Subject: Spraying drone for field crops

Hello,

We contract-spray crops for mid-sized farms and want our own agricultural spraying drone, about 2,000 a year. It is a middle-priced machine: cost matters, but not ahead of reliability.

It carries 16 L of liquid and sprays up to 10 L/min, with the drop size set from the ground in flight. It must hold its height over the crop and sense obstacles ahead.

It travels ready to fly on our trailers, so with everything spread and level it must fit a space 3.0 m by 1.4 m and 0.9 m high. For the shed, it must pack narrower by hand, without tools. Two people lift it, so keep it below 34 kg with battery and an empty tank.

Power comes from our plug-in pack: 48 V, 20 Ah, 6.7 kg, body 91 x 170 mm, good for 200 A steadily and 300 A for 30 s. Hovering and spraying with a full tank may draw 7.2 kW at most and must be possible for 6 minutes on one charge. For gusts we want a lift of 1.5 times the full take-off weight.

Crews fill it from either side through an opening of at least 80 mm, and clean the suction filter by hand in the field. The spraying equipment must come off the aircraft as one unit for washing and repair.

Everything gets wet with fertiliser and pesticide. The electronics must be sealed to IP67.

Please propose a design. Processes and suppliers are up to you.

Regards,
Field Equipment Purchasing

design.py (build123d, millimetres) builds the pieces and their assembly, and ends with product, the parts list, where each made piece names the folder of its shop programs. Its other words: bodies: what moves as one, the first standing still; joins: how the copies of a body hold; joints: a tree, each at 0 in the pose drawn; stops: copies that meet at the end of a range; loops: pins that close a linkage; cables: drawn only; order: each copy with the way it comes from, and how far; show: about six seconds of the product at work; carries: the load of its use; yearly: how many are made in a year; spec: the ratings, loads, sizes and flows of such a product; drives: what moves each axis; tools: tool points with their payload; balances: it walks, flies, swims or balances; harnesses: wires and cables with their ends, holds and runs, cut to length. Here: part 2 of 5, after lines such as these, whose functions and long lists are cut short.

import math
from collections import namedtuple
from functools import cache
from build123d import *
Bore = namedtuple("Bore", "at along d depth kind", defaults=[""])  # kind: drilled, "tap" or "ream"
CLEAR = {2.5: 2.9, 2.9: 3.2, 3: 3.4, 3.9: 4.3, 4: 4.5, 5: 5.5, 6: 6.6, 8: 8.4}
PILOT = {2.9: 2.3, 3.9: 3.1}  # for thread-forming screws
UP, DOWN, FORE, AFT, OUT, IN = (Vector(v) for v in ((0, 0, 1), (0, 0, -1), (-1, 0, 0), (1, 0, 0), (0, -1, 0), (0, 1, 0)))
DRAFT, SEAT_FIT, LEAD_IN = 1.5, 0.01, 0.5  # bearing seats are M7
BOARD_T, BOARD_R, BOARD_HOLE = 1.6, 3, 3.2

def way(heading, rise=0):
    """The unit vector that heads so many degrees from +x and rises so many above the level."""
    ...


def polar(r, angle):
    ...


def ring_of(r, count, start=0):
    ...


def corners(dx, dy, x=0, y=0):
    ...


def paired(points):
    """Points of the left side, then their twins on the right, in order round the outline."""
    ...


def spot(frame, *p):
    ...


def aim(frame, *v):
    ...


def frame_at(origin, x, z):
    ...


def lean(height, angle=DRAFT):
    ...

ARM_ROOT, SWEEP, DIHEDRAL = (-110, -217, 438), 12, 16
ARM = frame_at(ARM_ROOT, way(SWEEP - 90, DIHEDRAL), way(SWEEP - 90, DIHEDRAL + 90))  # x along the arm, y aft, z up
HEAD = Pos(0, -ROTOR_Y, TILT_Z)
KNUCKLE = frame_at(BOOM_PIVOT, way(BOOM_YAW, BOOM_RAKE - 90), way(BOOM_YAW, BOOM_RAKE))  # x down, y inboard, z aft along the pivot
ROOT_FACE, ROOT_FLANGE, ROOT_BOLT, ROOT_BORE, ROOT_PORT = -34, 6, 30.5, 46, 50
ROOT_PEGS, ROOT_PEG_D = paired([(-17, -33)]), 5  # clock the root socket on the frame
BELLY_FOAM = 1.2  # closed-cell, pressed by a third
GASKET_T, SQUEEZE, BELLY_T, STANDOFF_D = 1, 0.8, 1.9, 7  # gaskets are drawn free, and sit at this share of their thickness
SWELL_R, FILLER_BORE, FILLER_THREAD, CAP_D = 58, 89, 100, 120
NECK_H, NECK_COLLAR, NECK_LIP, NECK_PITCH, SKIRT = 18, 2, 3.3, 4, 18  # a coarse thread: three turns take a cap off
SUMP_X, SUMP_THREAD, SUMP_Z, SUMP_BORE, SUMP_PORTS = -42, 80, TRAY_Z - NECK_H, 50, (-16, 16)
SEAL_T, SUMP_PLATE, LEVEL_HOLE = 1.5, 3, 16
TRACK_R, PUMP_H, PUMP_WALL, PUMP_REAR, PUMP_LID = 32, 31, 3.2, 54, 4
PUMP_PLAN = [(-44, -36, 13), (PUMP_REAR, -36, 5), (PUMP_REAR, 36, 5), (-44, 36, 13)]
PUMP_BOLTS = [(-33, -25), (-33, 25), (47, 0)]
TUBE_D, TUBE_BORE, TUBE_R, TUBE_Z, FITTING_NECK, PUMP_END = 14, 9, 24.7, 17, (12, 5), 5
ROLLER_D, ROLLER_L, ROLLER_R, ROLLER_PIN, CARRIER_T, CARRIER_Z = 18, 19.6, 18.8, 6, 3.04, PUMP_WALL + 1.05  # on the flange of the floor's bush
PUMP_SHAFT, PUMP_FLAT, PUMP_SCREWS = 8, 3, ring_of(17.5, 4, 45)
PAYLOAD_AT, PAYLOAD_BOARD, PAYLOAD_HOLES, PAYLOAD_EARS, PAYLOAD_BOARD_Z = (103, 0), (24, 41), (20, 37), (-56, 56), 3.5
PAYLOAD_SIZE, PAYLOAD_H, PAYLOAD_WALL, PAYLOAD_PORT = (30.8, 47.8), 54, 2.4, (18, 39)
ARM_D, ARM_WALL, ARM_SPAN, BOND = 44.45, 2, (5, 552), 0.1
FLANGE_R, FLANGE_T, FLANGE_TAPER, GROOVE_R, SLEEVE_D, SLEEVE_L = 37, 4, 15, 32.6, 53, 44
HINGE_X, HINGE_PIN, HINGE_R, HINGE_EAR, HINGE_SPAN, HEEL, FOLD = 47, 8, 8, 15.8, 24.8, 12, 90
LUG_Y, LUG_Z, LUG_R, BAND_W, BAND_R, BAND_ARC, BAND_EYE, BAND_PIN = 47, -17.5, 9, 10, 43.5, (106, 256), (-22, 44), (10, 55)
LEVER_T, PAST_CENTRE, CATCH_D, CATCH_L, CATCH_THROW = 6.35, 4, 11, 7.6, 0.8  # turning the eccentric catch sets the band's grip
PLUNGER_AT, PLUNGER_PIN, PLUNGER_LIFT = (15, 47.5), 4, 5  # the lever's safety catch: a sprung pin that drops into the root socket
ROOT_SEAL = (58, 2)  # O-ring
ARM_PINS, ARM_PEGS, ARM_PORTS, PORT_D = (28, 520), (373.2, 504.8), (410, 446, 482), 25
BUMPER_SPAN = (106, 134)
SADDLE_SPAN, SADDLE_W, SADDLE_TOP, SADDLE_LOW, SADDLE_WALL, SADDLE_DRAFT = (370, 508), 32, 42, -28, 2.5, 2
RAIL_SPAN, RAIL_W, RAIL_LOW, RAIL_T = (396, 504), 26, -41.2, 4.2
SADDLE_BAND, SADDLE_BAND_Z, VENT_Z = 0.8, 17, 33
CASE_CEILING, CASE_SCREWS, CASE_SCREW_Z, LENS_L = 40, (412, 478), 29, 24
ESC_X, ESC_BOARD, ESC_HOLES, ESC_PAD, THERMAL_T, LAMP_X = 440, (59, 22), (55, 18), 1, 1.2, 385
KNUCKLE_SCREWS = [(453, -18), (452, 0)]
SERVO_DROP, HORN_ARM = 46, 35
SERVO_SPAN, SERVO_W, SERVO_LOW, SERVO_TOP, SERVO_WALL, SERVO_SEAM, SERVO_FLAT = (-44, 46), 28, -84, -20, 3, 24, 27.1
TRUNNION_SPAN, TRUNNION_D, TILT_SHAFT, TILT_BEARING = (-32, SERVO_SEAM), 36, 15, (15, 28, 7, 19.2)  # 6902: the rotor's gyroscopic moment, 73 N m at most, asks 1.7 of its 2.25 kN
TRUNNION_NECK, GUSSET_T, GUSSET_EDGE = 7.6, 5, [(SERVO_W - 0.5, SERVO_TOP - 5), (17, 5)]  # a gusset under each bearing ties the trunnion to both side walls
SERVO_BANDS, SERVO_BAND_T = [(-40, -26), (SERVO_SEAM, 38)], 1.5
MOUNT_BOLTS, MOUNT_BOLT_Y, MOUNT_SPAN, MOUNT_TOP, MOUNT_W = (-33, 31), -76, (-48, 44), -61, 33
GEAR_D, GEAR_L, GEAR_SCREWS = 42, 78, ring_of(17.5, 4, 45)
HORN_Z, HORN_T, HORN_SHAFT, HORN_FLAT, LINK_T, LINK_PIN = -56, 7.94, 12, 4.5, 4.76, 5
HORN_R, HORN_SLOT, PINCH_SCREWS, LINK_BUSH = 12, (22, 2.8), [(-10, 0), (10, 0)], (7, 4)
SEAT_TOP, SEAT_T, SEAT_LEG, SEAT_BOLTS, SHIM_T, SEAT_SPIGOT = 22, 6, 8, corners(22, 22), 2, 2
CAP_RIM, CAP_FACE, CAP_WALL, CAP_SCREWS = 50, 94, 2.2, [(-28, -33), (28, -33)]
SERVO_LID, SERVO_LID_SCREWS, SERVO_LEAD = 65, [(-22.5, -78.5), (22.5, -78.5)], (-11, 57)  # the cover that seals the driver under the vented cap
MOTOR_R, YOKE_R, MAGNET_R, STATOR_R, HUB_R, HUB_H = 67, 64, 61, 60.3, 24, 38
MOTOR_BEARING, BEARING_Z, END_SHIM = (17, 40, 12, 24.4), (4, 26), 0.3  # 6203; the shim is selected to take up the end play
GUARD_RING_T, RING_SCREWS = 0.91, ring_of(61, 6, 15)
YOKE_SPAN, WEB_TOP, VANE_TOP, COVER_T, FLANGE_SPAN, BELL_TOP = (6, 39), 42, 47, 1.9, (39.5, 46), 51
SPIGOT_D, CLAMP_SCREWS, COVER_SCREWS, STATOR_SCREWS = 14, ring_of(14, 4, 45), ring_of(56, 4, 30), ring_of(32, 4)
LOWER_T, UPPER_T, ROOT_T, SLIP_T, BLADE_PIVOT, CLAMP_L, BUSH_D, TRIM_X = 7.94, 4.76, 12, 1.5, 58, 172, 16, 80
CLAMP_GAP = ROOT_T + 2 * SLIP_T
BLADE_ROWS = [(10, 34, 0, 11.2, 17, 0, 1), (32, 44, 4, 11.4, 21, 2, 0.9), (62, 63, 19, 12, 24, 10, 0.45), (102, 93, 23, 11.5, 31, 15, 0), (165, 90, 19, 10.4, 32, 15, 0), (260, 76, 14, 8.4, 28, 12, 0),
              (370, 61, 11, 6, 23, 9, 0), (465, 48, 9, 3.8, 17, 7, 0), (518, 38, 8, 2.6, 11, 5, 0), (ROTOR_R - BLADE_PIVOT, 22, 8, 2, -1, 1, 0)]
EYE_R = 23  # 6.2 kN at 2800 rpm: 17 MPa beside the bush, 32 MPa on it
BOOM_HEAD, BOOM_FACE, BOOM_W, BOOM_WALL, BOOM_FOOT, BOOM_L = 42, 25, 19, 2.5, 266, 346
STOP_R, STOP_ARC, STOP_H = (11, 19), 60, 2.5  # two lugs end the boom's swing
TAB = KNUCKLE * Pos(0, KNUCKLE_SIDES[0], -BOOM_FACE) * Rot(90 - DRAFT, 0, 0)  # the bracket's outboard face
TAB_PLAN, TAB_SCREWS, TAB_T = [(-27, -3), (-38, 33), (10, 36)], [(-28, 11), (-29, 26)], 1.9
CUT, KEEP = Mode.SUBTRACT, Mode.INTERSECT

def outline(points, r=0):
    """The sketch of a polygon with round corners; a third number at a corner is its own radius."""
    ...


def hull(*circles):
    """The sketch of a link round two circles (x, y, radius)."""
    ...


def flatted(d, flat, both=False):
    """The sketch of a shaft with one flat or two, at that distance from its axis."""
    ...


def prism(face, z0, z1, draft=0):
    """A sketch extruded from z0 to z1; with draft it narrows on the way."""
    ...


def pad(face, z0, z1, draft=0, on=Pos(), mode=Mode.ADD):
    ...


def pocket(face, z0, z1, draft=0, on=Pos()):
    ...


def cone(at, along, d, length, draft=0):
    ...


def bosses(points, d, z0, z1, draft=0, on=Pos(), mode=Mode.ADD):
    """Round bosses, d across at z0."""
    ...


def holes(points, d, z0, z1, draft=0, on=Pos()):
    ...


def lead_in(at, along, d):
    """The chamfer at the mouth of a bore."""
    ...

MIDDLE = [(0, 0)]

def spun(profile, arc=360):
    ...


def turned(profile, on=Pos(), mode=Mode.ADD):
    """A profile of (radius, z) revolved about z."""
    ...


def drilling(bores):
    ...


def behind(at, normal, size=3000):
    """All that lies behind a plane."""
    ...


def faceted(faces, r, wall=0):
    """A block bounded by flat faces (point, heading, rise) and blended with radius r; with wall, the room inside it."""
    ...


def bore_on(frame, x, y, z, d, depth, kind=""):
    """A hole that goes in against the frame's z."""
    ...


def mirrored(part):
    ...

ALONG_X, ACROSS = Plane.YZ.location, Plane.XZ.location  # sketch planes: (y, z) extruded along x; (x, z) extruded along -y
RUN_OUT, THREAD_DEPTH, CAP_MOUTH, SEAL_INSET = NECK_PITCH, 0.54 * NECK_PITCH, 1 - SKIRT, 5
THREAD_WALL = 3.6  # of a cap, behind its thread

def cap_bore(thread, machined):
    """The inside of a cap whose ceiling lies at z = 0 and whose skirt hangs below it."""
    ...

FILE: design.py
def make_sump_nut(machined=True):
    r = SUMP_THREAD / 2
    with BuildPart() as cap:
        turned([*cap_bore(SUMP_THREAD, machined), (r + 7, -SKIRT), (r + 6.9, 3 - SKIRT), (r + THREAD_WALL + 0.3, 3 - SKIRT), (r + THREAD_WALL, 3, 2), (0, 3)])
        with PolarLocations(0, 12):  # grips
            add(prism(outline(corners(2.5, 1.4, r + 4.2), 0.9), 2 - SKIRT, 1, DRAFT))
        holes(MIDDLE, SUMP_THREAD - 15, 0, 3, 5)
    return cap.part


def washer(bore, d, t):
    with BuildPart() as ring:
        bosses(MIDDLE, d, 0, t)
        holes(MIDDLE, bore, 0, t)
    return ring.part


def make_filler_seal():
    return washer(FILLER_THREAD - 15, FILLER_THREAD - SEAL_INSET, SEAL_T)


def make_sump_seal():
    return washer(SUMP_THREAD - 15, SUMP_THREAD - SEAL_INSET, SEAL_T)


def pump_track(inset=0):
    r, rear = TRACK_R - inset, PUMP_REAR - PUMP_END - inset
    with BuildSketch() as track:
        Circle(r)
        add(outline([(0, -r), (rear, -r, 1), (rear, r, 1), (0, r)]))
    return track.sketch.face()


def fitting_slots(reach=1):
    """The tube lifts out of these with its two fittings."""
    half, low = FITTING_NECK[1] + 0.15, TUBE_Z - FITTING_NECK[0] / 2 - 0.05
    return [ALONG_X * prism(outline([(y - half - 0.3, PUMP_H + 1), (y - half, low, 2), (y + half, low, 2), (y + half + 0.3, PUMP_H + 1)]), PUMP_REAR - PUMP_END - 2, PUMP_REAR + reach) for y in (-TUBE_R, TUBE_R)]


def make_pump_case():
    with BuildPart() as case:
        pad(outline(PUMP_PLAN), PUMP_H, 0, 0.6)
        pocket(pump_track(), PUMP_H, PUMP_WALL, 0.6)
        pocket(outline(paired([(-41, -33, 10), (-11, -33, 1), *(polar(TRACK_R + 2.8, a) for a in (232, 211, 190))]), 1.5), PUMP_H, PUMP_WALL, 0.6)
        pad(outline(corners(5.5, 4.8, PUMP_BOLTS[2][0] + 0.7), 3), 1, PUMP_H, 0.6)
        holes(PUMP_BOLTS, 5.1, PUMP_H, 0, 0.6)
        holes(MIDDLE, 2 * TRACK_R + 2, PUMP_H, PUMP_H - 2.4, 28)  # leads the tube into the track as the rotor is turned
        holes(MIDDLE, 8, 0, PUMP_WALL)
        add(fitting_slots(), mode=CUT)
    return case.part


def make_pump_lid():
    with BuildPart() as lid:
        pad(outline(PUMP_PLAN), 0, PUMP_LID - 1, DRAFT)
        pad(pump_track(0.15), 0, -3.5, 0.6)  # the spigot centres the rollers in the track
        pocket(pump_track(2.1), -3.5, 0, DRAFT)
        pocket(outline(corners(6, 6, PUMP_BOLTS[2][0])), -3.5, 0, DRAFT)
        for y in (-TUBE_R, TUBE_R):  # tongues hold the fittings down
            pad(outline(corners(1.4, FITTING_NECK[1], PUMP_REAR - 2.9, y), 0.8), 0, TUBE_Z + FITTING_NECK[0] / 2 + 0.15 - PUMP_H, 1)
        bosses(MIDDLE, 54, 1, PUMP_LID + 2, DRAFT)
        holes(MIDDLE, 47, 0, 3, DRAFT)
        holes(MIDDLE, 22.4, PUMP_LID + 2, 0, DRAFT)
        holes(PUMP_BOLTS + PUMP_SCREWS, CLEAR[4], 0, PUMP_LID + 2)
    return lid.part


CARRIER_KEY = flatted(PUMP_SHAFT + 0.1, PUMP_FLAT + 0.05)
CARRIER_HOLES = [Bore((x, y, CARRIER_T), DOWN, ROLLER_PIN - 0.02, CARRIER_T + 1, "ream") for x, y in ring_of(ROLLER_R, 3, 90)]


def make_roller_carrier(machined=True):
    with BuildPart() as carrier:
        bosses(MIDDLE, 52, 0, CARRIER_T)
        pocket(flatted(PUMP_SHAFT - 0.6, PUMP_FLAT - 0.3), 0, CARRIER_T)
        if machined:
            pocket(CARRIER_KEY, 0, CARRIER_T)
            drilling(CARRIER_HOLES)
    return carrier.part


def sleeve_profile(bore, d, length, edge=0.4):
    return [(bore / 2, 0), (d / 2 - edge, 0), (d / 2, edge), (d / 2, length - edge), (d / 2 - edge, length), (bore / 2, length)]


ROLLER = sleeve_profile(6.35, ROLLER_D, ROLLER_L)


def make_pump_roller():  # runs in silicone grease
    with BuildPart() as roller:
        turned(ROLLER)
    return roller.part


PAYLOAD_PORTS = [frame_at((lean(PAYLOAD_PORT[1]) - PAYLOAD_SIZE[0], s * PAYLOAD_PORT[0], PAYLOAD_PORT[1]), way(0, 90 - DRAFT), way(180, DRAFT)) for s in (-1, 1)]
PAYLOAD_COVER_HOLES = [bore_on(port, 0, 0, 0, 20, 3) for port in PAYLOAD_PORTS]
PAYLOAD_BOLTS = [(0, y) for y in PAYLOAD_EARS]


def make_payload_cover(machined=True):  # shut on top; the cables leave by two grommets in the wall behind the tank
    (dx, dy), wall, seat = PAYLOAD_SIZE, PAYLOAD_WALL, PAYLOAD_BOARD_Z + BOARD_T
    with BuildPart() as cover:
        pad(outline(corners(dx, dy), 6), 0, PAYLOAD_H, DRAFT)
        pad(outline(corners(7, PAYLOAD_EARS[1] + 6), 5), 0, 3, DRAFT)
        bosses(PAYLOAD_BOLTS, STANDOFF_D + 1, 0, -SQUEEZE * GASKET_T, DRAFT)
        pocket(outline(corners(dx - wall, dy - wall), 6 - wall), 0, PAYLOAD_H - wall, DRAFT)
        bosses(corners(*PAYLOAD_HOLES), 6.3, PAYLOAD_H - 1, seat, 0.55)
        holes(corners(*PAYLOAD_HOLES), PILOT[2.9] + 0.1, seat, seat + 12, 0.6)
        holes(PAYLOAD_BOLTS, CLEAR[4], -1, 3)
        if machined:
            drilling(PAYLOAD_COVER_HOLES)
    return cover.part


def make_payload_gasket():
    with BuildPart() as gasket:
        pad(outline(corners(*(u + 1 for u in PAYLOAD_SIZE)), 7), 0, BELLY_FOAM)
        pocket(outline(corners(*(u - 4 for u in PAYLOAD_SIZE)), 2), 0, BELLY_FOAM)
    return gasket.part


# Folding root
def flange_back(r):
    """How far the tapered back of either root flange lies from the joint's face."""
    return FLANGE_T + lean(FLANGE_R - r, FLANGE_TAPER)


def root_groove(reach=FLANGE_R + 3):
    return Rot(0, 0, 96) * spun([(GROOVE_R, -flange_back(GROOVE_R)), (FLANGE_R + 2, -flange_back(FLANGE_R + 2)), (reach, -flange_back(FLANGE_R + 2)), (reach, -BAND_W - 1.6), (FLANGE_R + 2, -BAND_W - 1.6), (GROOVE_R, -BAND_W - 0.6)], 168)


ROOT_LUGS = paired([(0, -LUG_Y)])  # alike, so that one casting serves both sides
ROOT_SOCKET_HOLES = [Bore((HINGE_X, HINGE_SPAN, 0), OUT, HINGE_PIN + 0.03, 2 * HINGE_SPAN + 1, "ream"), *(Bore((x, y, LUG_Z), DOWN, BAND_PIN[0] + 0.01, LUG_Z - ROOT_FACE + 1, "ream") for x, y in ROOT_LUGS)]


def make_root_socket(machined=True):  # bedded on the frame in sealant
    ear_mid, ear_half = (HINGE_SPAN + HINGE_EAR) / 2, (HINGE_SPAN - HINGE_EAR) / 2 + 0.3
    with BuildPart() as socket:
        pad(outline(corners(38.5, 38.5), 8), ROOT_FACE, ROOT_FACE + ROOT_FLANGE, 2)
        bosses(MIDDLE, 2 * FLANGE_R + 2 * lean(-ROOT_FACE, 1), ROOT_FACE, 0, 1)
        pad(hull((0, -LUG_Y, LUG_R), (0, LUG_Y, LUG_R)), ROOT_FACE, LUG_Z, 2)
        pad(outline(corners(10, PLUNGER_AT[1] + 6.8, PLUNGER_AT[0] - 3.2), 6.5), ROOT_FACE, LUG_Z, 2)
        bosses(ROOT_PEGS, ROOT_PEG_D - 0.02, ROOT_FACE, ROOT_FACE - 3, 1)
        cheek = ACROSS * prism(outline([(20, ROOT_FACE), (HINGE_X + HINGE_R + 1, ROOT_FACE), (HINGE_X + HINGE_R, HINGE_R, 7.5), (HINGE_X - HINGE_R + 0.3, HINGE_R, 7.5), (HINGE_X - HINGE_R, -0.5), (20, -0.5)]), -40, 40)
        for s in (-1, 1):  # the hinge's two ears, cored from the base
            add(prism(outline(corners(20, ear_half, 42, s * ear_mid)), ROOT_FACE, HINGE_R + 1, 1) & cheek)
        pad(outline(corners(13, ear_mid, HINGE_X - 5)), ROOT_FACE, -HEEL, DRAFT)  # the folded arm's heel lands here
        pocket(outline(paired([(34.8, -7), (28.5, -22), (HINGE_X + 5, -22)]), 1.5), ROOT_FACE, -HEEL - 3.5, 2)
        for s in (-1, 1):
            pocket(outline([(29, s * 18.2), (26.5, s * 22.3), (HINGE_X - 9, s * 22.3), (HINGE_X - 9, s * 18.2)]), 0, -HEEL, 2.5)
        holes(paired([PLUNGER_AT]), PLUNGER_PIN + 2, LUG_Z, ROOT_FACE, 1.5)  # wide enough for any setting of the catch
        holes(paired([(x, -37.5 + x / 8) for x in (0, 8, 16)]), 4.6, ROOT_FACE, LUG_Z - 4, 2.5)
        holes(MIDDLE, 2 * GROOVE_R - 2.6, ROOT_FACE, -15, 3)
        holes(MIDDLE, ROOT_BORE + 11.2, -16, 1, 3)
        holes(corners(ROOT_BOLT, ROOT_BOLT), CLEAR[5] + 0.5, ROOT_FACE, ROOT_FACE + ROOT_FLANGE, 3)
        add(root_groove(), mode=CUT)
        if machined:
            drilling(ROOT_SOCKET_HOLES)
        else:
            holes(ROOT_LUGS, BAND_PIN[0] - 1, ROOT_FACE, LUG_Z, 2)
    return socket.part


ARM_SOCKET_HOLES = [Bore((HINGE_X, HINGE_EAR, 0), OUT, HINGE_PIN + 0.03, 2 * HINGE_EAR + 1, "ream"), Bore((-SLEEVE_D / 2 - 2, 0, ARM_PINS[0]), AFT, 5, 9, "tap")]


def make_arm_socket(machined=True):
    r, inner, cord = SLEEVE_D / 2, ROOT_SEAL[0] / 2 + 0.2, ROOT_SEAL[1]
    with BuildPart() as socket:
        turned([(0, 0), (FLANGE_R, 0), (FLANGE_R - 0.1, FLANGE_T), (r + 0.6, flange_back(r), 2), (r, SLEEVE_L, 1), (0, SLEEVE_L)])
        ear = outline([(20, 0), (HINGE_X - HINGE_R, 0), (HINGE_X - HINGE_R + 0.3, -HINGE_R, 7.5), (HINGE_X + HINGE_R - 0.3, -HINGE_R, 7.5), (HINGE_X + HINGE_R, 0), (HINGE_X + HEEL, 0), (HINGE_X + HEEL, 2.9), (HINGE_X + HEEL - 0.2, 8), (20, 36)])
        sides = outline(corners(30, HINGE_EAR, 42))
        add((ACROSS * prism(ear, -20, 20)) & (prism(sides, 0, 40, 1) + prism(sides, 0, -10, 1)))
        pocket(outline([(r + 0.9, 0), *paired([(r - 1.6, 4.2 - HINGE_EAR), (r + 35, 4.2 - HINGE_EAR)])], 1.5), 40, HINGE_R - 1, DRAFT)  # leaves two ribs
        for z in (-HINGE_R - 1, HINGE_R + 1):
            pocket(outline(corners(12, HINGE_EAR - 6.5, FLANGE_R + 13), 1.5), z, 0, 2)
        pad(outline(corners(3.4, 6.5, 1 - r), 1.5), 4, SLEEVE_L - 6, 1.2)
        holes(MIDDLE, ARM_D - 2 * ARM_WALL, ARM_SPAN[0] + 1, -1, 3)
        turned([(inner, 0), (inner + 1.45 * cord, 0), (inner + 1.4 * cord, 0.75 * cord), (inner + 0.1, 0.75 * cord)], mode=CUT)  # the O-ring's groove
        if machined:
            holes(MIDDLE, ARM_D + BOND, ARM_SPAN[0], SLEEVE_L)
            lead_in((0, 0, SLEEVE_L), DOWN, ARM_D + BOND)
            drilling(ARM_SOCKET_HOLES)
        else:
            holes(MIDDLE, ARM_D - 0.7, SLEEVE_L, ARM_SPAN[0] + 0.4, 1.2)
    return socket.part


def band_groove(inner=GROOVE_R - 2):
    deep = FLANGE_R + 0.8
    return spun([(inner, -flange_back(GROOVE_R - 1)), (GROOVE_R - 1, -flange_back(GROOVE_R - 1)), (deep, -flange_back(deep)), (deep, flange_back(deep)), (GROOVE_R - 1, flange_back(GROOVE_R - 1)), (inner, flange_back(GROOVE_R - 1))])


BAND_HOLES = [Bore((0, -LUG_Y, -LUG_Z - 0.2), DOWN, BAND_PIN[0] + 0.1, 1 - 2 * LUG_Z), Bore((*BAND_EYE, BAND_W), DOWN, 5.1, 22)]


def make_lock_band(machined=True):
    with BuildPart() as band:
        with BuildSketch(mode=Mode.PRIVATE) as arc:
            Circle(BAND_R)
            Circle(GROOVE_R + 0.6, mode=CUT)
            add(outline([(0, 0), polar(90, BAND_ARC[0]), polar(90, 180), polar(90, BAND_ARC[1])]), mode=KEEP)
        for s in (-1, 1):
            pad(arc.sketch.face(), 0, s * BAND_W, 2)
            pad(hull((*BAND_EYE, 6.5), (*polar(38, 128), 3.5)), 0, s * BAND_W, 2)
            pad(hull((0, -LUG_Y, 8), (*polar(39, 240), 3.5)), 0, s * BAND_W, 2)
            pad(hull((0, -LUG_Y, 7), (11, -LUG_Y - 3, 3)), 0, s * BAND_W, 2)  # ends the band's swing
            bosses([(0, -LUG_Y)], 17.6, 0, s * (-LUG_Z - 0.2), DRAFT)
        pad(outline(corners(1, 2.6, 1 - BAND_R)), -1.1, 1.1)  # land of the gate
        for s in (-1, 1):
            holes([polar(43, 122), polar(42, 254)], 3.6, s * (BAND_W + 0.1), s * 1.5, 3)
        add(band_groove(), mode=CUT)
        if machined:
            drilling(BAND_HOLES)
        else:
            for s in (-1, 1):
                holes([(0, -LUG_Y)], BAND_PIN[0] - 0.4, s * LUG_Z, -s, 2)
                holes([BAND_EYE], 4.7, s * BAND_W, s, 2.5)
    return band.part


LEVER_HOLES = [Bore((*BAND_EYE, LEVER_T), DOWN, 5.1, LEVER_T + 1), Bore((*PLUNGER_AT, LEVER_T), DOWN, 6, LEVER_T + 2.5, "tap")]


def make_lock_lever(machined=True):
    catch = Vector(0, LUG_Y + CATCH_THROW)
    mouth = catch + (catch - Vector(BAND_EYE)).rotate(Axis.Z, -90 - PAST_CENTRE)  # the band's pull keeps the hook shut
    with BuildPart() as lever:
        pad(outline([(-29, 37.5, 5), (-8, 38.5, 2), (14, 38.5, 8), (28, 32, 2), (46, 31, 2), (47, 37, 2), (33, 41, 8), (15, 60.5, 12), (-12, 60.5, 10), (-39, 50, 2), (-39, 45, 2)]), 0, LEVER_T)
        for end in (mouth, mouth + FORE * 6):
            pocket(hull((catch.X, catch.Y, CATCH_D / 2 + 0.02), (end.X, end.Y, CATCH_D / 2 + 0.02)), 0, LEVER_T)
        if machined:
            drilling(LEVER_HOLES)
    return lever.part


CATCH = sleeve_profile(0, CATCH_D, CATCH_L)
CATCH_BORE = [Bore((0, -CATCH_THROW, CATCH_L), DOWN, 6.2, CATCH_L + 1)]


def make_lock_catch():
    with BuildPart() as catch:
        turned(CATCH)
        drilling(CATCH_BORE)
    return catch.part


LUG_L, CATCH_NUT_R = LUG_Z - ROOT_FACE, BAND_PIN[0] / 2 + 0.03
CATCH_NUT = [(0, -1), (6, -1), (6, 0), (CATCH_NUT_R, 0), (CATCH_NUT_R, LUG_L - LEAD_IN), (CATCH_NUT_R - LEAD_IN, LUG_L), (0, LUG_L)]
CATCH_NUT_BORE = [Bore((0, 0, LUG_L), DOWN, 6, LUG_L + 3.5, "tap")]


def make_catch_nut():  # pressed into the upper lug
    with BuildPart() as nut:
        turned(CATCH_NUT)
        drilling(CATCH_NUT_BORE)
    return nut.part


ARM_HOLES = [*(Bore((x, 0, ARM_D / 2), DOWN, PORT_D, 8) for x in ARM_PORTS), Bore((ARM_PORTS[1], 0, -ARM_D / 2), UP, 14, 5), *(Bore((x, 0, ARM_D / 2), DOWN, 5.3, 4) for x in ARM_PEGS),
             *(Bore((x, -ARM_D / 2, 0), IN, 5.2, ARM_D + 1) for x in ARM_PINS)]


def make_arm_tube():
    with BuildPart() as tube:
        bosses(MIDDLE, ARM_D, *ARM_SPAN, on=ALONG_X)
        holes(MIDDLE, ARM_D - 2 * ARM_WALL, *ARM_SPAN, on=ALONG_X)
        drilling(ARM_HOLES)
    return tube.part


def make_arm_bumper():  # keeps knocks off the folded arm
    r, length = ARM_D / 2, BUMPER_SPAN[1] - BUMPER_SPAN[0]
    with BuildPart() as bumper:
        turned([(r - 0.5, 0), (r + 3.6, 0, 1), (r + 3.6, 2.8, 1), (r + 2, 2.8), (r + 2, length - 2.8), (r + 3.6, length - 2.8, 1), (r + 3.6, length, 1), (r - 0.5, length)])
    return bumper.part


# Motor controller
def saddle_plan(inset, r=5):
    return outline(corners((SADDLE_SPAN[1] - SADDLE_SPAN[0]) / 2 - inset, SADDLE_W - inset, sum(SADDLE_SPAN) / 2), r)


def trough(inset):
    half, low = SADDLE_W - inset, SADDLE_LOW + inset
    foot = half - lean(SADDLE_TOP - low, SADDLE_DRAFT)
    solid = ALONG_X * prism(outline([(-half, SADDLE_TOP), (-foot, low, 26 - inset), (foot, low, 26 - inset), (half, SADDLE_TOP)]), SADDLE_SPAN[0] - 1, SADDLE_SPAN[1] + 1)
    for x, heading in ((SADDLE_SPAN[0] + inset, 180), (SADDLE_SPAN[1] - inset, 0)):
        solid = solid.split(Plane((x, 0, SADDLE_TOP), z_dir=way(heading, -1)), Keep.BOTTOM)
    return solid


def tube_notch(inset=0):
    """The sketch of the way by which the arm's tube drops into the saddle."""
    return hull((0, 0, ARM_D / 2 + 0.05 - inset), (0, 60, ARM_D / 2 + 2 - inset))


SADDLE_SIDES = [frame_at((x, s * (SADDLE_W - lean(SADDLE_TOP - CASE_SCREW_Z, SADDLE_DRAFT)), CASE_SCREW_Z), AFT, way(90 * s, -SADDLE_DRAFT)) for s in (-1, 1) for x in CASE_SCREWS]
RAIL_OUTLET = (RAIL_SPAN[1], 0, RAIL_LOW + RAIL_T + 4)
SADDLE_HOLES = [*(bore_on(side, 0, 0, SADDLE_BAND, CLEAR[4], 4) for side in SADDLE_SIDES), Bore(RAIL_OUTLET, FORE, 7.5, 4)]
RAIL_HOLES = sorted({(x, s * y) for x, y in KNUCKLE_SCREWS for s in (-1, 1)})  # for a left or a right bracket


def make_controller_saddle(machined=True):  # bedded on the tube in sealant
    wall, mid, half = SADDLE_WALL, sum(RAIL_SPAN) / 2, (RAIL_SPAN[1] - RAIL_SPAN[0]) / 2
    with BuildPart() as saddle:
        add(trough(0))
        pad(outline(corners(half, RAIL_W, mid), 5), -8, RAIL_LOW, 1)
        band = [(SADDLE_W + SADDLE_BAND - lean(SADDLE_TOP - z, SADDLE_DRAFT), z) for z in (SADDLE_TOP, SADDLE_BAND_Z)]  # stands proud along the top of each side
        add((ALONG_X * prism(outline([*band, *((-y, z) for y, z in band[::-1])]), *SADDLE_SPAN)) & prism(outline(corners((SADDLE_SPAN[1] - SADDLE_SPAN[0]) / 2 - 1.5, 40, sum(SADDLE_SPAN) / 2)), SADDLE_TOP, 0, 1))
        add(trough(wall), mode=CUT)
        pocket(outline(corners(half - wall, RAIL_W - wall, mid), 2.5), -8, RAIL_LOW + RAIL_T, 1)
        pocket(tube_notch(), SADDLE_SPAN[0] - 1, SADDLE_SPAN[1] + 1, on=ALONG_X)
        holes(RAIL_HOLES, CLEAR[5], RAIL_LOW, RAIL_LOW + RAIL_T)
        if machined:
            drilling(SADDLE_HOLES)
    return saddle.part


CASE_VENT = frame_at((SADDLE_SPAN[0] + lean(SADDLE_TOP - VENT_Z, 1), 0, VENT_Z), OUT, way(180, -1))
CASE_HOLES = [bore_on(CASE_VENT, 0, 0, 0, 5, 8.2, "tap"), *(bore_on(side, 0, 0, -SADDLE_WALL, 4, 8, "tap") for side in SADDLE_SIDES), *(Bore((x, y, CASE_CEILING - ESC_PAD), UP, 3, 4.2, "tap") for x, y in corners(*ESC_HOLES, ESC_X))]
ESC_RELIEF = paired([(-59, -13), (-49, -13), (-49, -22), (16, -22), (16, -9.2), (48.5, -9.2)])  # the ceiling stands back over the board's logic and clipped leads


def make_controller_case(machined=True):
    top, lamp = SADDLE_TOP + 2.5, SADDLE_SPAN[0] + LENS_L
    with BuildPart() as case:
        add(trough(SADDLE_WALL + 0.05))
        add(trough(0) & (ALONG_X * prism(tube_notch(0.2), SADDLE_SPAN[0] - 1, SADDLE_SPAN[1] + 1)))  # shuts the notches
        pocket(outline([(360, -40), (360, 10), (SADDLE_SPAN[0] + 7, 10), (SADDLE_SPAN[0] + 10, 23), (SADDLE_SPAN[1] - 10, 23), (SADDLE_SPAN[1] - 7, 10), (520, 10), (520, -40)]), -40, 40, on=ACROSS)
        pad(saddle_plan(0, 1), SADDLE_TOP, top)
        pocket(saddle_plan(5.6, 3), 9, CASE_CEILING, 2)
        holes(MIDDLE, ARM_D + 0.05, *SADDLE_SPAN, on=ALONG_X)
        bosses([(x, 0) for x in ARM_PEGS], 5.1, ARM_D / 2 + 0.5, ARM_D / 2 - ARM_WALL, 2)  # key the case to the tube
        for x in CASE_SCREWS:
            for s in (-1, 1):
                pad(outline(corners(5, 3, x, s * (ESC_BOARD[1] + 3.5)), 1.5), CASE_CEILING + 1, 23.5, 1.2)
        with Locations(*((x, y) for x in range(lamp + 5, SADDLE_SPAN[1] - 2, 7) for y in range(-28, 29, 7))):  # cross-cut cooling fins
            add(prism(outline(corners(2.2, 1.9)), top - 1, top + 7, 2))
        bosses(corners(*ESC_HOLES, ESC_X), 7, CASE_CEILING + 1, CASE_CEILING - ESC_PAD, 3)
        bosses(corners(*ESC_HOLES, ESC_X), 8, top - 1, top + 2, 3)
        pocket(outline(ESC_RELIEF, 2.5), CASE_CEILING, CASE_CEILING + 2, 5, Pos(ESC_X, 0))
        holes([(LAMP_X, 0)], 9, CASE_CEILING - 1, top + 1, 3)
        if machined:
            drilling(CASE_HOLES)
    return case.part


def make_lamp_lens():
    with BuildPart() as lens:
        pad(outline(corners(LENS_L / 2, SADDLE_W - 0.5), 5), 0, 7, 8)
        fillet(lens.edges().group_by(Axis.Z)[-1], 2)
        pocket(outline(corners(LENS_L / 2 - 2, SADDLE_W - 2.5), 3), 0, 5, 8)
        pad(outline(corners(0.5, 1.6, LENS_L / 2 - 0.5)), 0, 1.3)  # land of the gate
    return lens.part


def make_thermal_pad():  # ceramic-filled gap filler, 5 W/(m K), behind the six switches
    with BuildPart() as cushion:
        pad(outline(paired([(49, -9.5), (16.5, -9.5), (16.5, -21), (50, -21), (50, -13), (58.5, -13)]), 1.2), 0, THERMAL_T)
    return cushion.part

# Tilt head
TIP = HEAD.inverse() * ARM  # the arm's frame, seen from the head
MOUNT_SLEEVE = (SADDLE_SPAN[1] + 2, 54)


def mount_trough(inset, past=0):
    """The channel that leads from the round tube to the servo's cheeks; inset gives the room inside it."""
    start = spot(TIP, (-MOUNT_SPAN[0] - TIP.position.Y) / aim(TIP, 1).Y)
    sections = []
    for y, x, z, r in ((-MOUNT_SPAN[0] + past, start.X, start.Z, 29), (-MOUNT_SPAN[1] - past, 0, -98, 26)):
        r, half = r - inset, MOUNT_W + 0.4 - 1.45 * inset
        arc = [Vector(x + u, y, z + v) for u, v in (polar(r, a) for a in (200, 270, 340))]
        line = [arc[2], Vector(half, y, SERVO_LOW - 2), Vector(half + 0.5, y, MOUNT_TOP + past), Vector(-half - 0.5, y, MOUNT_TOP + past), Vector(-half, y, SERVO_LOW - 2), arc[0]]
        sections.append(Wire([Edge.make_three_point_arc(*arc), *(Edge.make_line(a, b) for a, b in zip(line, line[1:]))]))
    return Solid.make_loft(sections, ruled=True)


def mount_bore(start=MOUNT_SLEEVE[0] - 1):
    return TIP * cone((ARM_SPAN[1] + 0.5, 0, 0), FORE, ARM_D + BOND, ARM_SPAN[1] + 0.5 - start, -0.5)


MOUNT_HOLES = [*(Bore((-MOUNT_W - 0.6, -z, MOUNT_BOLT_Y), AFT, CLEAR[6], 2 * MOUNT_W + 3) for z in MOUNT_BOLTS), Bore(spot(TIP, ARM_PINS[1], MOUNT_SLEEVE[1] / 2 + 0.2, 0), aim(TIP, 0, -1), 5, 7, "tap")]


@cache
def make_left_head_mount(machined=True):
    with BuildPart() as mount:
        add(mount_trough(0))
        add(mount_trough(5, 1) & behind((0, -MOUNT_SPAN[0] - 2.5, SERVO_LOW), way(90, -DIHEDRAL - 2.5)), mode=CUT)
        pocket(outline([(2 - SERVO_FLAT, SERVO_LOW - 0.5), (SERVO_FLAT - 2, SERVO_LOW - 0.5), (SERVO_FLAT - 1.2, MOUNT_TOP + 1), (1.2 - SERVO_FLAT, MOUNT_TOP + 1)]), MOUNT_SPAN[0] - 1, MOUNT_SPAN[0] + 6, on=ACROSS)
        add((TIP * cone((MOUNT_SLEEVE[0], 0, 0), AFT, MOUNT_SLEEVE[1], 40, -1)) & behind((0, -MOUNT_SPAN[0] - 2, 0), OUT))
        add(mount_bore(), mode=CUT)
        if machined:
            pocket(outline(corners(SERVO_FLAT + 0.03, 60)), MOUNT_TOP, SERVO_LOW - 0.5)
            drilling(MOUNT_HOLES)
    return mount.part


def make_right_head_mount(machined=True):
    return mirrored(make_left_head_mount(machined))


SERVO_HOLES = [*(Bore((-SERVO_W, MOUNT_BOLT_Y, z), AFT, CLEAR[6], 2 * SERVO_W + 1) for z in MOUNT_BOLTS), *(Bore((x, y, SERVO_SPAN[1]), DOWN, 3, 8, "tap") for x, y in CAP_SCREWS + SERVO_LID_SCREWS),
               *(Bore((x, y - SERVO_DROP, SERVO_SPAN[0]), UP, CLEAR[4], 5) for x, y in GEAR_SCREWS)]
GEAR_Z, SEAL = SERVO_SPAN[0] + 4, (12, 22, 7)  # the gear's face; its lip seal
SEAL_Z = GEAR_Z - 2 - SEAL[2]


def servo_plan(inset=0, top=SERVO_TOP):
    return outline(corners(SERVO_W - inset, (top - SERVO_LOW) / 2 - inset, 0, (top + SERVO_LOW) / 2), 6 - inset)


def make_servo_housing(machined=True):  # the mount's bolts go in with sealant
    stock = 0 if machined else 0.8
    bay = outline(corners(-SERVO_TOP, (TRUNNION_SPAN[1] - TRUNNION_SPAN[0]) / 2 - GUSSET_T, 0, sum(TRUNNION_SPAN) / 2), 2)
    with BuildPart() as housing:
        pad(outline([*GUSSET_EDGE, *((-x, y) for x, y in GUSSET_EDGE[::-1])]), SERVO_SEAM, TRUNNION_SPAN[0], 0.7)
        for s in (-1, 1):  # a bay on each side leaves the two gussets and the neck
            pocket(bay, s * SERVO_W, s * TRUNNION_NECK / 2, DRAFT, ALONG_X)
        for z in SERVO_SPAN:
            pad(servo_plan(), SERVO_SEAM, z, 0.7)
        for span in (SERVO_BANDS[0][::-1], SERVO_BANDS[1]):  # raised bands over the bolts
            pad(outline(corners(SERVO_W + SERVO_BAND_T, 18, 0, SERVO_TOP - 24.5)), *span, 0.7)
        bosses(MIDDLE, TRUNNION_D, SERVO_SEAM, TRUNNION_SPAN[0], 0.7)
        bosses(CAP_SCREWS, 8.6, SERVO_SEAM, SERVO_SPAN[1], 1)
        bosses([(0, -SERVO_DROP)], 26.6, SERVO_SPAN[0] + 1, SEAL_Z, 2)
        pocket(outline(corners(SERVO_W - SERVO_WALL, (SERVO_TOP - SERVO_LOW) / 2 - SERVO_WALL + 0.3, 0, (SERVO_TOP + SERVO_LOW) / 2), 4), CAP_RIM, GEAR_Z, 1)
        bosses(SERVO_LID_SCREWS, 9.6, GEAR_Z, SERVO_SPAN[1], 0.7)
        holes(MIDDLE, 25.4, SERVO_SEAM, TRUNNION_SPAN[0], 1)
        holes([(0, -SERVO_DROP)], SEAL[1] - stock, GEAR_Z, SEAL_Z, 2 * stock)
        for z, s in zip(TRUNNION_SPAN, (1, -1)):
            holes(MIDDLE, TILT_BEARING[1] - SEAT_FIT - stock, z, z + s * (TILT_BEARING[2] - stock / 2), 3 * stock)
        if machined:
            for s in (-1, 1):  # flats for the mount's cheeks
                pocket(outline(corners(3, 15, s * (SERVO_FLAT + 3), MOUNT_TOP + 0.5 - 15)), *SERVO_SPAN)
            for z, along in zip(TRUNNION_SPAN, (UP, DOWN)):
                lead_in((0, 0, z), along, TILT_BEARING[1])
            lead_in((0, -SERVO_DROP, SEAL_Z), UP, SEAL[1])
            drilling(SERVO_HOLES)
    return housing.part


SERVO_LID_Z = SERVO_SPAN[1] + SQUEEZE * GASKET_T
SERVO_INLET = frame_at((SERVO_LEAD[0], SERVO_LOW + lean(SERVO_LEAD[1] - SERVO_LID_Z), SERVO_LEAD[1]), AFT, way(270, DRAFT))
SERVO_COVER_HOLES = [bore_on(SERVO_INLET, 0, 0, 0, 7.5, 4)]


def make_servo_cover(machined=True):
    def hood(wall):
        """Over the driver's plugs; its roof slopes away under the rotor motor's leads."""
        slope = Plane((0, -56, SERVO_LID), z_dir=way(90, 52))
        return prism(servo_plan(wall, -40), SERVO_LID_Z, SERVO_LID - wall, DRAFT).split(slope.offset(-wall), Keep.BOTTOM)

    with BuildPart() as cover:
        pad(servo_plan(), SERVO_LID_Z, CAP_RIM, DRAFT)
        bosses(CAP_SCREWS, 9, SERVO_LID_Z, CAP_RIM, DRAFT)
        add(hood(0))
        add(hood(2.6), mode=CUT)
        bosses(SERVO_LID_SCREWS, 8.4, SERVO_LID - 1, SERVO_LID_Z, 0.6)
        holes(CAP_SCREWS + SERVO_LID_SCREWS, CLEAR[3] + 0.3, SERVO_LID_Z, SERVO_LID, 0.6)
        if machined:
            drilling(SERVO_COVER_HOLES)
    return cover.part


def make_servo_gasket():
    with BuildPart() as gasket:
        pad(servo_plan(), 0, GASKET_T)
        pocket(servo_plan(4), 0, GASKET_T)
        bosses(CAP_SCREWS + SERVO_LID_SCREWS, 9, 0, GASKET_T)
        holes(CAP_SCREWS + SERVO_LID_SCREWS, CLEAR[3], 0, GASKET_T)
    return gasket.part


SEAT_GAP = (-TRUNNION_SPAN[1] - SHIM_T, -TRUNNION_SPAN[0] + SHIM_T)  # the inner faces of the seat's legs, along y
SEAT_PINS = (SEAT_GAP[0] - SEAT_LEG / 2, SEAT_GAP[1] + SEAT_LEG / 2)
SPIGOT_R = MOTOR_BEARING[1] / 2 - 0.03  # pilots the motor in its bearing's bore
SEAT_HOLES = [*(Bore((-13, y, 0), AFT, 4, 27) for y in SEAT_PINS), Bore((0, SEAT_GAP[1] + SEAT_LEG + 1, 0), OUT, TILT_SHAFT + 0.02, SEAT_GAP[1] - SEAT_GAP[0] + 2 * SEAT_LEG + 3, "ream")]


def make_motor_seat(machined=True):
    with BuildPart() as seat:
        pad(outline(corners(30, (SEAT_GAP[1] - SEAT_GAP[0]) / 2 + SEAT_LEG + 1, 0, sum(SEAT_GAP) / 2), 7), SEAT_TOP, SEAT_TOP - SEAT_T, 2)
        side = ACROSS * prism(outline([(-22, SEAT_TOP - 1), (-13, 7, 6), (-12.5, -13, 9), (12.5, -13, 9), (13, 7, 6), (22, SEAT_TOP - 1)]), -50, 50)
        for y in SEAT_PINS:
            add(prism(outline(corners(30, SEAT_LEG / 2 + 0.9, 0, y)), SEAT_TOP - 1, -14, 1) & side)
        r, top = SPIGOT_R, SEAT_TOP + SEAT_SPIGOT
        turned([(0, SEAT_TOP), *([(r, SEAT_TOP), (r, top - LEAD_IN), (r - LEAD_IN, top)] if machined else [(r + 0.5, SEAT_TOP), (r + 0.4, top)]), (0, top)])
        holes(SEAT_BOLTS, CLEAR[5] + 0.6, SEAT_TOP, SEAT_TOP - SEAT_T, 2.5)
        pocket(outline(corners(10.5, (SEAT_GAP[1] - SEAT_GAP[0]) / 2 - 1.1, 0, sum(SEAT_GAP) / 2), 1), SEAT_TOP - SEAT_T, TRUNNION_D / 2 + 0.7, 3)  # clears the trunnion
        holes(MIDDLE, 2 * r - 8, top, SEAT_TOP, 3)
        holes(MIDDLE, 19, SEAT_TOP, SEAT_TOP - SEAT_T, 3)
        if machined:
            pocket(outline(corners(40, (SEAT_GAP[1] - SEAT_GAP[0]) / 2, 0, sum(SEAT_GAP) / 2)), -14, SEAT_TOP - SEAT_T)
            drilling(SEAT_HOLES)
    return seat.part


TILT_END = -SEAT_GAP[0] + SEAT_LEG + 1
TILT_PROFILE = [(0, HORN_Z - HORN_T + 0.3), (HORN_SHAFT / 2 - 0.5, HORN_Z - HORN_T + 0.3), (HORN_SHAFT / 2, HORN_Z - HORN_T + 0.8), (HORN_SHAFT / 2, HORN_Z), (TILT_SHAFT / 2 - 0.3, HORN_Z), (TILT_SHAFT / 2, HORN_Z + 0.3),
                (TILT_SHAFT / 2, TILT_END - 0.5), (TILT_SHAFT / 2 - 0.5, TILT_END), (0, TILT_END)]
TILT_HOLES = [*(Bore((-TILT_SHAFT / 2, 0, -y), AFT, 4, TILT_SHAFT + 1) for y in SEAT_PINS), Bore((0, 0, TILT_PROFILE[0][1]), UP, 5, 12, "tap")]


def make_tilt_shaft():
    with BuildPart() as shaft:
        turned(TILT_PROFILE)
        for s in (-1, 1):  # flats for the rocker
            pocket(outline(corners(10, 3, 0, s * (HORN_FLAT + 3))), HORN_Z - HORN_T, HORN_Z)
        drilling(TILT_HOLES)
    return shaft.part


HORN_KEY = flatted(HORN_SHAFT + 0.04, HORN_FLAT + 0.01, True)
PINCH = frame_at((0, -HORN_R, HORN_T / 2), AFT, OUT)  # the horn's lower edge
HORN_HOLES = [*(Bore((x, 0, HORN_T), DOWN, 4, HORN_T + 2, "tap") for x in (-HORN_ARM, HORN_ARM)), *(bore_on(PINCH, x, y, 0, CLEAR[4], HORN_R - 2) for x, y in PINCH_SCREWS),
              *(Bore((x, HORN_R, HORN_T / 2), OUT, 4, HORN_R - 1, "tap") for x, _ in PINCH_SCREWS)]


def make_horn(machined=True):  # on the servo, and as the rocker on the tilt shaft; two screws across the slot draw it onto the flats
    with BuildPart() as horn:
        for x in (-HORN_ARM, HORN_ARM):
            pad(hull((0, 0, HORN_R - 0.2), (x, 0, 6.5)), 0, HORN_T)
        pad(outline(corners(15, HORN_R), 1.5), 0, HORN_T)
        pocket(flatted(HORN_SHAFT - 0.6, HORN_FLAT - 0.3, True), 0, HORN_T)
        pocket(hull((-HORN_SLOT[0], 0, HORN_SLOT[1]), (HORN_SLOT[0], 0, HORN_SLOT[1])), 0, HORN_T)
        if machined:
            pocket(HORN_KEY, 0, HORN_T)
            drilling(HORN_HOLES)
    return horn.part


LINK_EYES = [(0, 0), (0, -SERVO_DROP)]
LINK_HOLES = [Bore((x, y, LINK_T), DOWN, LINK_BUSH[0], LINK_T + 1, "ream") for x, y in LINK_EYES]


def make_tilt_link(machined=True):
    with BuildPart() as link:
        pad(outline(corners(3.5, SERVO_DROP / 2, 0, -SERVO_DROP / 2)), 0, LINK_T)
        bosses(LINK_EYES, 14, 0, LINK_T)
        fillet([e for e in link.edges().filter_by(Axis.Z) if abs(abs(e.center().X) - 3.5) < 0.01], 4)
        if machined:
            drilling(LINK_HOLES)
    return link.part


# Red cap: point, heading and rise of the faces of its aft half; z is outboard
CAP_FACES = [((40, -50, CAP_RIM), 0, 2), ((40, -82, CAP_RIM), -15, 2), ((40, -26, CAP_RIM), 19, 2), ((30, -50, CAP_FACE), 0, 35), ((30, -82, CAP_FACE), -15, 35), ((30, -26, CAP_FACE), 19, 35)]
CAP_ENDS = [((0, -126, CAP_RIM), 270, 2), ((0, 13, CAP_RIM), 90, 2), ((0, -108, CAP_FACE), 270, 58), ((0, -6, CAP_FACE), 90, 55), ((0, 0, CAP_FACE), 0, 90), ((0, 0, 20), 0, -90)]
CAP_VENTS = [corners(1, 3, s * 21.5, y) for s in (-1, 1) for y in (-41, -50, -59, -68, -77)]


def cap_body(wall):
    return faceted([*CAP_FACES, *(((-p[0], *p[1:]), 180 - h, r) for p, h, r in CAP_FACES), *CAP_ENDS], 3, wall)


def under_cap_rim():
    """The rim is cut back at the top, clear of the tilting motor."""
    return ALONG_X * prism(outline([(-200, -50), (-200, CAP_RIM), (-29, CAP_RIM), (14, 79), (100, 79), (100, -50)]), -100, 100)


def make_head_cap():
    wall, floor = CAP_WALL, CAP_FACE - 4

    def recess(grow):
        return outline([(-16 - grow, -9 + grow), (-27.5 - grow, -42), (-27.5 - grow, -80), (-17 - grow, -105 - grow), (17 + grow, -105 - grow), (27.5 + grow, -80), (27.5 + grow, -42), (16 + grow, -9 + grow)])

    with BuildPart() as room:
        add(cap_body(wall))
        pocket(recess(2.6), CAP_FACE, floor - wall, 35)
        pad(outline(corners(14 - 2.6, 39 - 2.6, 0, -52)), floor - wall - 0.1, CAP_FACE + 1 - wall, 20)
        holes(CAP_SCREWS, 11.6, CAP_FACE, CAP_RIM - 1, 0.7)
    with BuildPart() as cap:
        add(cap_body(0))
        pocket(recess(0), CAP_FACE, floor, 35)
        pad(outline(corners(14, 39, 0, -52)), floor - 0.1, CAP_FACE + 1, 30)
        add(room.part, mode=CUT)
        add(under_cap_rim(), mode=CUT)
        holes(CAP_SCREWS, 7.6, CAP_FACE + 1, CAP_RIM + 3, 0.7)
        holes(CAP_SCREWS, CLEAR[3], CAP_RIM, CAP_RIM + 4)
        add([prism(outline(vent, 0.7), floor + 1, floor - wall - 0.5) for vent in CAP_VENTS], mode=CUT)
    return cap.part


# Main motor and rotor
BASE_WINDOWS, STATOR_Z, STATOR_WEB, STATOR_LEADS = ring_of(50, 12), 16, 6, (0, -50, 6)
BASE_HOLES = [*(Bore((x, y, 0), UP, 5, 12, "tap") for x, y in SEAT_BOLTS), *(Bore((x, y, STATOR_Z), DOWN, 4, 8, "tap") for x, y in STATOR_SCREWS), *(Bore((x, y, 0), UP, 3, 6.5, "tap") for x, y in RING_SCREWS)]


def make_motor_base(machined=True):
    stock = 0 if machined else 0.8
    with BuildPart() as base:
        turned([(0, 0), (MOTOR_R, 0), (MOTOR_R - 0.2, 5), (MOTOR_R - 2.5, 5), (MOTOR_R - 2.8, 3), (HUB_R + 1.6, 3, 2), (HUB_R + 1.2, STATOR_Z + stock / 2), (HUB_R + stock, STATOR_Z + stock / 2), (HUB_R + stock / 2, HUB_H), (0, HUB_H)])
        with PolarLocations(0, 12, 15):
            add(prism(outline(corners(21.5, 1.4, 43.5)), 2, 5, 3))
        with PolarLocations(0, 4, 45):
            add(prism(hull((HUB_R, 0, 5.5), (math.hypot(*SEAT_BOLTS[0]), 0, 5.5)), 2, 10, 2))
        bosses(STATOR_SCREWS, 9.2, 2, STATOR_Z + stock / 2, 2)
        bosses(RING_SCREWS, 8, 2, 5, 3)
        holes(BASE_WINDOWS, 19, 0, 4, 3)
        holes(MIDDLE, 36, 0, HUB_H, 1.2)
        holes(MIDDLE, MOTOR_BEARING[1] - SEAT_FIT - stock, 0, BEARING_Z[0] + MOTOR_BEARING[2] - stock / 2, 2 * stock)
        holes(MIDDLE, MOTOR_BEARING[1] - SEAT_FIT - stock, HUB_H, BEARING_Z[1] + stock / 2, 2.5 * stock)
        if machined:
            for z, along in ((0, UP), (HUB_H, DOWN)):
                lead_in((0, 0, z), along, MOTOR_BEARING[1])
            drilling(BASE_HOLES)
        else:
            holes(SEAT_BOLTS, 3.8, 0, 8, 2.5)
    return base.part


BEARING_SPACER = sleeve_profile(17.03, 22, BEARING_Z[1] - BEARING_Z[0] - MOTOR_BEARING[2])


def make_bearing_spacer():  # backs the upper inner ring while the shaft is pressed through
    with BuildPart() as spacer:
        turned(BEARING_SPACER)
    return spacer.part


CLIP_Z = BEARING_Z[0] - END_SHIM - 1
CLIP_GROOVE = (16.2, CLIP_Z, CLIP_Z + 1.3)  # DIN 471 17 x 1, 1.3 wide
SHAFT_R, SHAFT_TOP = (MOTOR_BEARING[0] + SEAT_FIT) / 2, BELL_TOP + LOWER_T - 1  # k6
SHAFT_PROFILE = [(0, 1), (SHAFT_R - 0.6, 1), (SHAFT_R, 1.6), (SHAFT_R, HUB_H), (11, HUB_H), (11, FLANGE_SPAN[0]), (19.5, FLANGE_SPAN[0]), (20, FLANGE_SPAN[0] + 0.5), (20, FLANGE_SPAN[1] - 0.5), (19.5, FLANGE_SPAN[1]),
                 (SPIGOT_D / 2, FLANGE_SPAN[1]), (SPIGOT_D / 2, SHAFT_TOP - 0.6), (SPIGOT_D / 2 - 0.6, SHAFT_TOP), (0, SHAFT_TOP)]
SHAFT_HOLES = [Bore((x, y, FLANGE_SPAN[1]), DOWN, 5, 8.5, "tap") for x, y in CLAMP_SCREWS]


def make_motor_shaft():
    d, z0, z1 = CLIP_GROOVE
    with BuildPart() as shaft:
        turned(SHAFT_PROFILE)
        turned([(d / 2, z0), (d, z0), (d, z1), (d / 2, z1)], mode=CUT)
        drilling(SHAFT_HOLES)
    return shaft.part


BELL_HOLES = [Bore((0, 0, BELL_TOP), DOWN, SPIGOT_D - 0.03, 6, "ream"), *(Bore((x, y, BELL_TOP), DOWN, CLEAR[5], 6) for x, y in CLAMP_SCREWS), *(Bore((x, y, VANE_TOP), DOWN, 3, 9.5, "tap") for x, y in COVER_SCREWS)]
BELL_WINDOWS, BELL_SPIGOT = ring_of(38.5, 8), 35


def make_motor_bell(machined=True):
    low, seat = YOKE_SPAN[1], YOKE_R - 0.03 if machined else YOKE_R + 0.5
    with BuildPart() as bell:
        turned([(0, FLANGE_SPAN[1]), (21.5, FLANGE_SPAN[1]), (25, low), (YOKE_R - 3, low), (YOKE_R - 2.7, BELL_SPIGOT), (seat - (0 if machined else 0.15), BELL_SPIGOT), (seat, low), (MOTOR_R, low), (MOTOR_R - 0.2, WEB_TOP),
                (28, WEB_TOP), (24, BELL_TOP), (0, BELL_TOP)])
        with PolarLocations(0, 24):  # fan vanes: their gaps are the ring of cooling slots
            add(prism(outline(corners(8, 1.5, 57.5), 1), WEB_TOP - 1, VANE_TOP, 3))
        bosses(COVER_SCREWS, 8, WEB_TOP - 1, VANE_TOP, 3)
        holes(BELL_WINDOWS, 18, low - 1, WEB_TOP + 1, 3)
        if machined:
            drilling(BELL_HOLES)
    return bell.part


def make_cooling_cover():
    with BuildPart() as cover:
        bosses(MIDDLE, 2 * MOTOR_R - 3, 0, COVER_T)
        holes(MIDDLE, 54, 0, COVER_T)
        holes(COVER_SCREWS, CLEAR[3], 0, COVER_T)
    return cover.part


def make_guard_ring():  # takes the knocks on the motor's lower edge
    with BuildPart() as ring:
        bosses(MIDDLE, 2 * MOTOR_R - 1, 0, GUARD_RING_T)
        holes(MIDDLE, 2 * MOTOR_R - 20, 0, GUARD_RING_T)
        holes([STATOR_LEADS], 25, 0, GUARD_RING_T)
        holes(RING_SCREWS, CLEAR[3], 0, GUARD_RING_T)
    return ring.part


PIVOTS = [(BLADE_PIVOT, 0), (-BLADE_PIVOT, 0)]
LOWER_HOLES = [*(Bore((x, y, LOWER_T), DOWN, 6, LOWER_T + 2.5, "tap") for x, y in PIVOTS), Bore((0, 0, LOWER_T), DOWN, SPIGOT_D + 0.03, LOWER_T + 1, "ream"), *(Bore((x, y, LOWER_T), DOWN, CLEAR[5], LOWER_T + 1) for x, y in CLAMP_SCREWS)]


def clamp_plan():
    end = CLAMP_L / 2
    return outline(paired([(-end, -9, 6), (-BLADE_PIVOT - 4, -20, 20), (-32, -15, 20), (0, -24, 25), (32, -15, 20), (BLADE_PIVOT + 4, -20, 20), (end, -9, 6)]))


def make_lower_clamp(machined=True):
    with BuildPart() as plate:
        pad(clamp_plan(), 0, LOWER_T)
        if machined:
            drilling(LOWER_HOLES)
    return plate.part


TRIM_SCREWS = [(-TRIM_X, 0), (TRIM_X, 0)]  # washers under these balance the rotor
UPPER_HOLES = [*(Bore((x, y, UPPER_T), DOWN, 6.1, UPPER_T + 1) for x, y in PIVOTS), *(Bore((x, y, UPPER_T), DOWN, 3, UPPER_T + 1.5, "tap") for x, y in TRIM_SCREWS)]


def make_upper_clamp(machined=True):
    with BuildPart() as plate:
        pad(clamp_plan(), 0, UPPER_T)
        holes(CLAMP_SCREWS, CLEAR[5], 0, UPPER_T)
        if machined:
            drilling(UPPER_HOLES)
    return plate.part


SPACER, BUSH = sleeve_profile(16, 37, CLAMP_GAP), sleeve_profile(6.03, BUSH_D - 0.1, CLAMP_GAP - 0.1)  # the bolt squeezes the washers by so much
SPACER_HOLES = [Bore((x, y, CLAMP_GAP), DOWN, CLEAR[5], CLAMP_GAP + 1) for x, y in CLAMP_SCREWS]


def make_clamp_spacer():
    with BuildPart() as spacer:
        turned(SPACER)
        drilling(SPACER_HOLES)
    return spacer.part


def make_blade_bush():
    with BuildPart() as bush:
        turned(BUSH)
    return bush.part


def blade_point(row, s, side):
    """The point at s of the chord on the back (side 1), the face (-1) or the camber line (0)."""
    x, chord, pitch, thick, ahead, above, full = row
    foil = 5 * (0.2969 * s ** 0.5 - 0.126 * s - 0.3516 * s ** 2 + 0.2843 * s ** 3 - 0.1036 * s ** 4)  # NACA four-digit
    half = (thick - 0.4) * (foil * (1 - full) + full * 0.5 * (4 * s * (1 - s)) ** 0.3) + 0.5 * s
    return Vector(x, ahead - s * chord * math.cos(math.radians(pitch)), above - s * chord * math.sin(math.radians(pitch)) + 0.14 * (1 - full) * chord * s * (1 - s) + side * half)


CHORD = (0.01, 0.04, 0.11, 0.22, 0.38, 0.56, 0.74, 0.89, 1)
BLADE_HOLES = [Bore((0, 0, ROOT_T / 2), DOWN, BUSH_D + 0.03, ROOT_T + 1, "ream")]
CORE_SHARE, CORE_END, CORE_GATE = 0.42, 400, 3.68 - EYE_R  # of the blade's thickness; from the pivot


def blade_loft(nose, stations):
    """stations: shares of the chord and of the thickness there."""
    sections = []
    for row in BLADE_ROWS:
        line = [*(blade_point(row, s, t) for s, t in stations[::-1]), blade_point(row, nose, 0), *(blade_point(row, s, -t) for s, t in stations)]
        sections.append(Wire([Edge.make_spline(line, parameters=list(range(len(line)))), Edge.make_line(line[-1], line[0])]))
    return Solid.make_loft(sections)


@cache
def blade_form():  # the left one, which turns anticlockwise, seen from above
    with BuildPart() as form:
        add(blade_loft(0, [(s, 1) for s in CHORD]))
        turned([(0, -ROOT_T / 2), (EYE_R - 0.3, -ROOT_T / 2, 0.5), (EYE_R, 0), (EYE_R - 0.3, ROOT_T / 2, 0.5), (0, ROOT_T / 2)])
        split(bisect_by=Plane.YZ.offset(0.25 - EYE_R))
        holes(MIDDLE, BUSH_D - 0.1, ROOT_T / 2, -ROOT_T / 2, 0.6)  # this pin holds the core in the mould
    return form.part


@cache
def make_left_blade_core(machined=True):  # the first of two shots, so that no wall of the blade is thick enough to void
    eye = [(0, ROOT_T / 2), (BUSH_D / 2 + 3, ROOT_T / 2), (BUSH_D / 2 + 3.2, 2.8), (EYE_R - 3.7, 2.8)]
    with BuildPart() as core:
        add(blade_loft(0.05, [(0.06, CORE_SHARE / 2), *((s, CORE_SHARE) for s in CHORD[2:-2]), (0.86, CORE_SHARE / 2)]))
        split(bisect_by=Plane.YZ.offset(CORE_END), keep=Keep.BOTTOM)
        turned([*((r, -z) for r, z in eye), (EYE_R - 3.5, 0), *eye[::-1]])
        split(bisect_by=Plane.YZ.offset(CORE_GATE))  # land of the gate
        for side in (1, -1):
            for row in BLADE_ROWS[3:6]:  # pips keep it in the middle of the second mould
                tip = blade_point(row, 0.3, side)
                pad(outline(corners(3, 1, tip.X, tip.Y)), blade_point(row, 0.3, 0).Z, tip.Z - side * 0.6, 5)
        if machined:
            drilling(BLADE_HOLES)
        else:
            for side in (1, -1):
                holes(MIDDLE, BUSH_D - 1, side * ROOT_T / 2, side * 1.3, 3)
    return core.part


def make_right_blade_core(machined=True):
    return mirrored(make_left_blade_core(machined))


def gate_mark():  # what stays of the core's gate; the second shot closes round it
    with BuildPart() as mark:
        pad(outline(corners(0.15, 1.05, CORE_GATE)), -1.05, 1.05)
    return mark.part


@cache
def make_left_blade():
    with BuildPart() as blade:
        add(blade_form())
        drilling(BLADE_HOLES)
        add(make_left_blade_core(), mode=CUT)
        add(gate_mark(), mode=CUT)
    return blade.part


def make_right_blade():
    return mirrored(make_left_blade())


# Spray boom
RAIL = KNUCKLE.inverse() * ARM * Pos(0, 0, RAIL_LOW)  # the saddle's underside, seen from the knuckle
KNUCKLE_HOLES = [*(bore_on(RAIL, x, y, 0, 5, 9.1, "tap") for x, y in KNUCKLE_SCREWS), *(bore_on(KNUCKLE.inverse() * TAB, x, y, 0, 3, 6.5, "tap") for x, y in TAB_SCREWS)]


def boom_stops(start=0, swing=0, play=0):
    """The boom's two lugs, or the grooves in which they swing."""
    inner, outer, deep = STOP_R[0] - play, STOP_R[1] + play, -BOOM_FACE - STOP_H - play
    return [Rot(0, 0, start + turn - STOP_ARC / 2) * spun([(inner + 0.1, deep), (outer - 0.1, deep), (outer, -BOOM_FACE), (inner, -BOOM_FACE)], STOP_ARC + swing) for turn in (0, 180)]
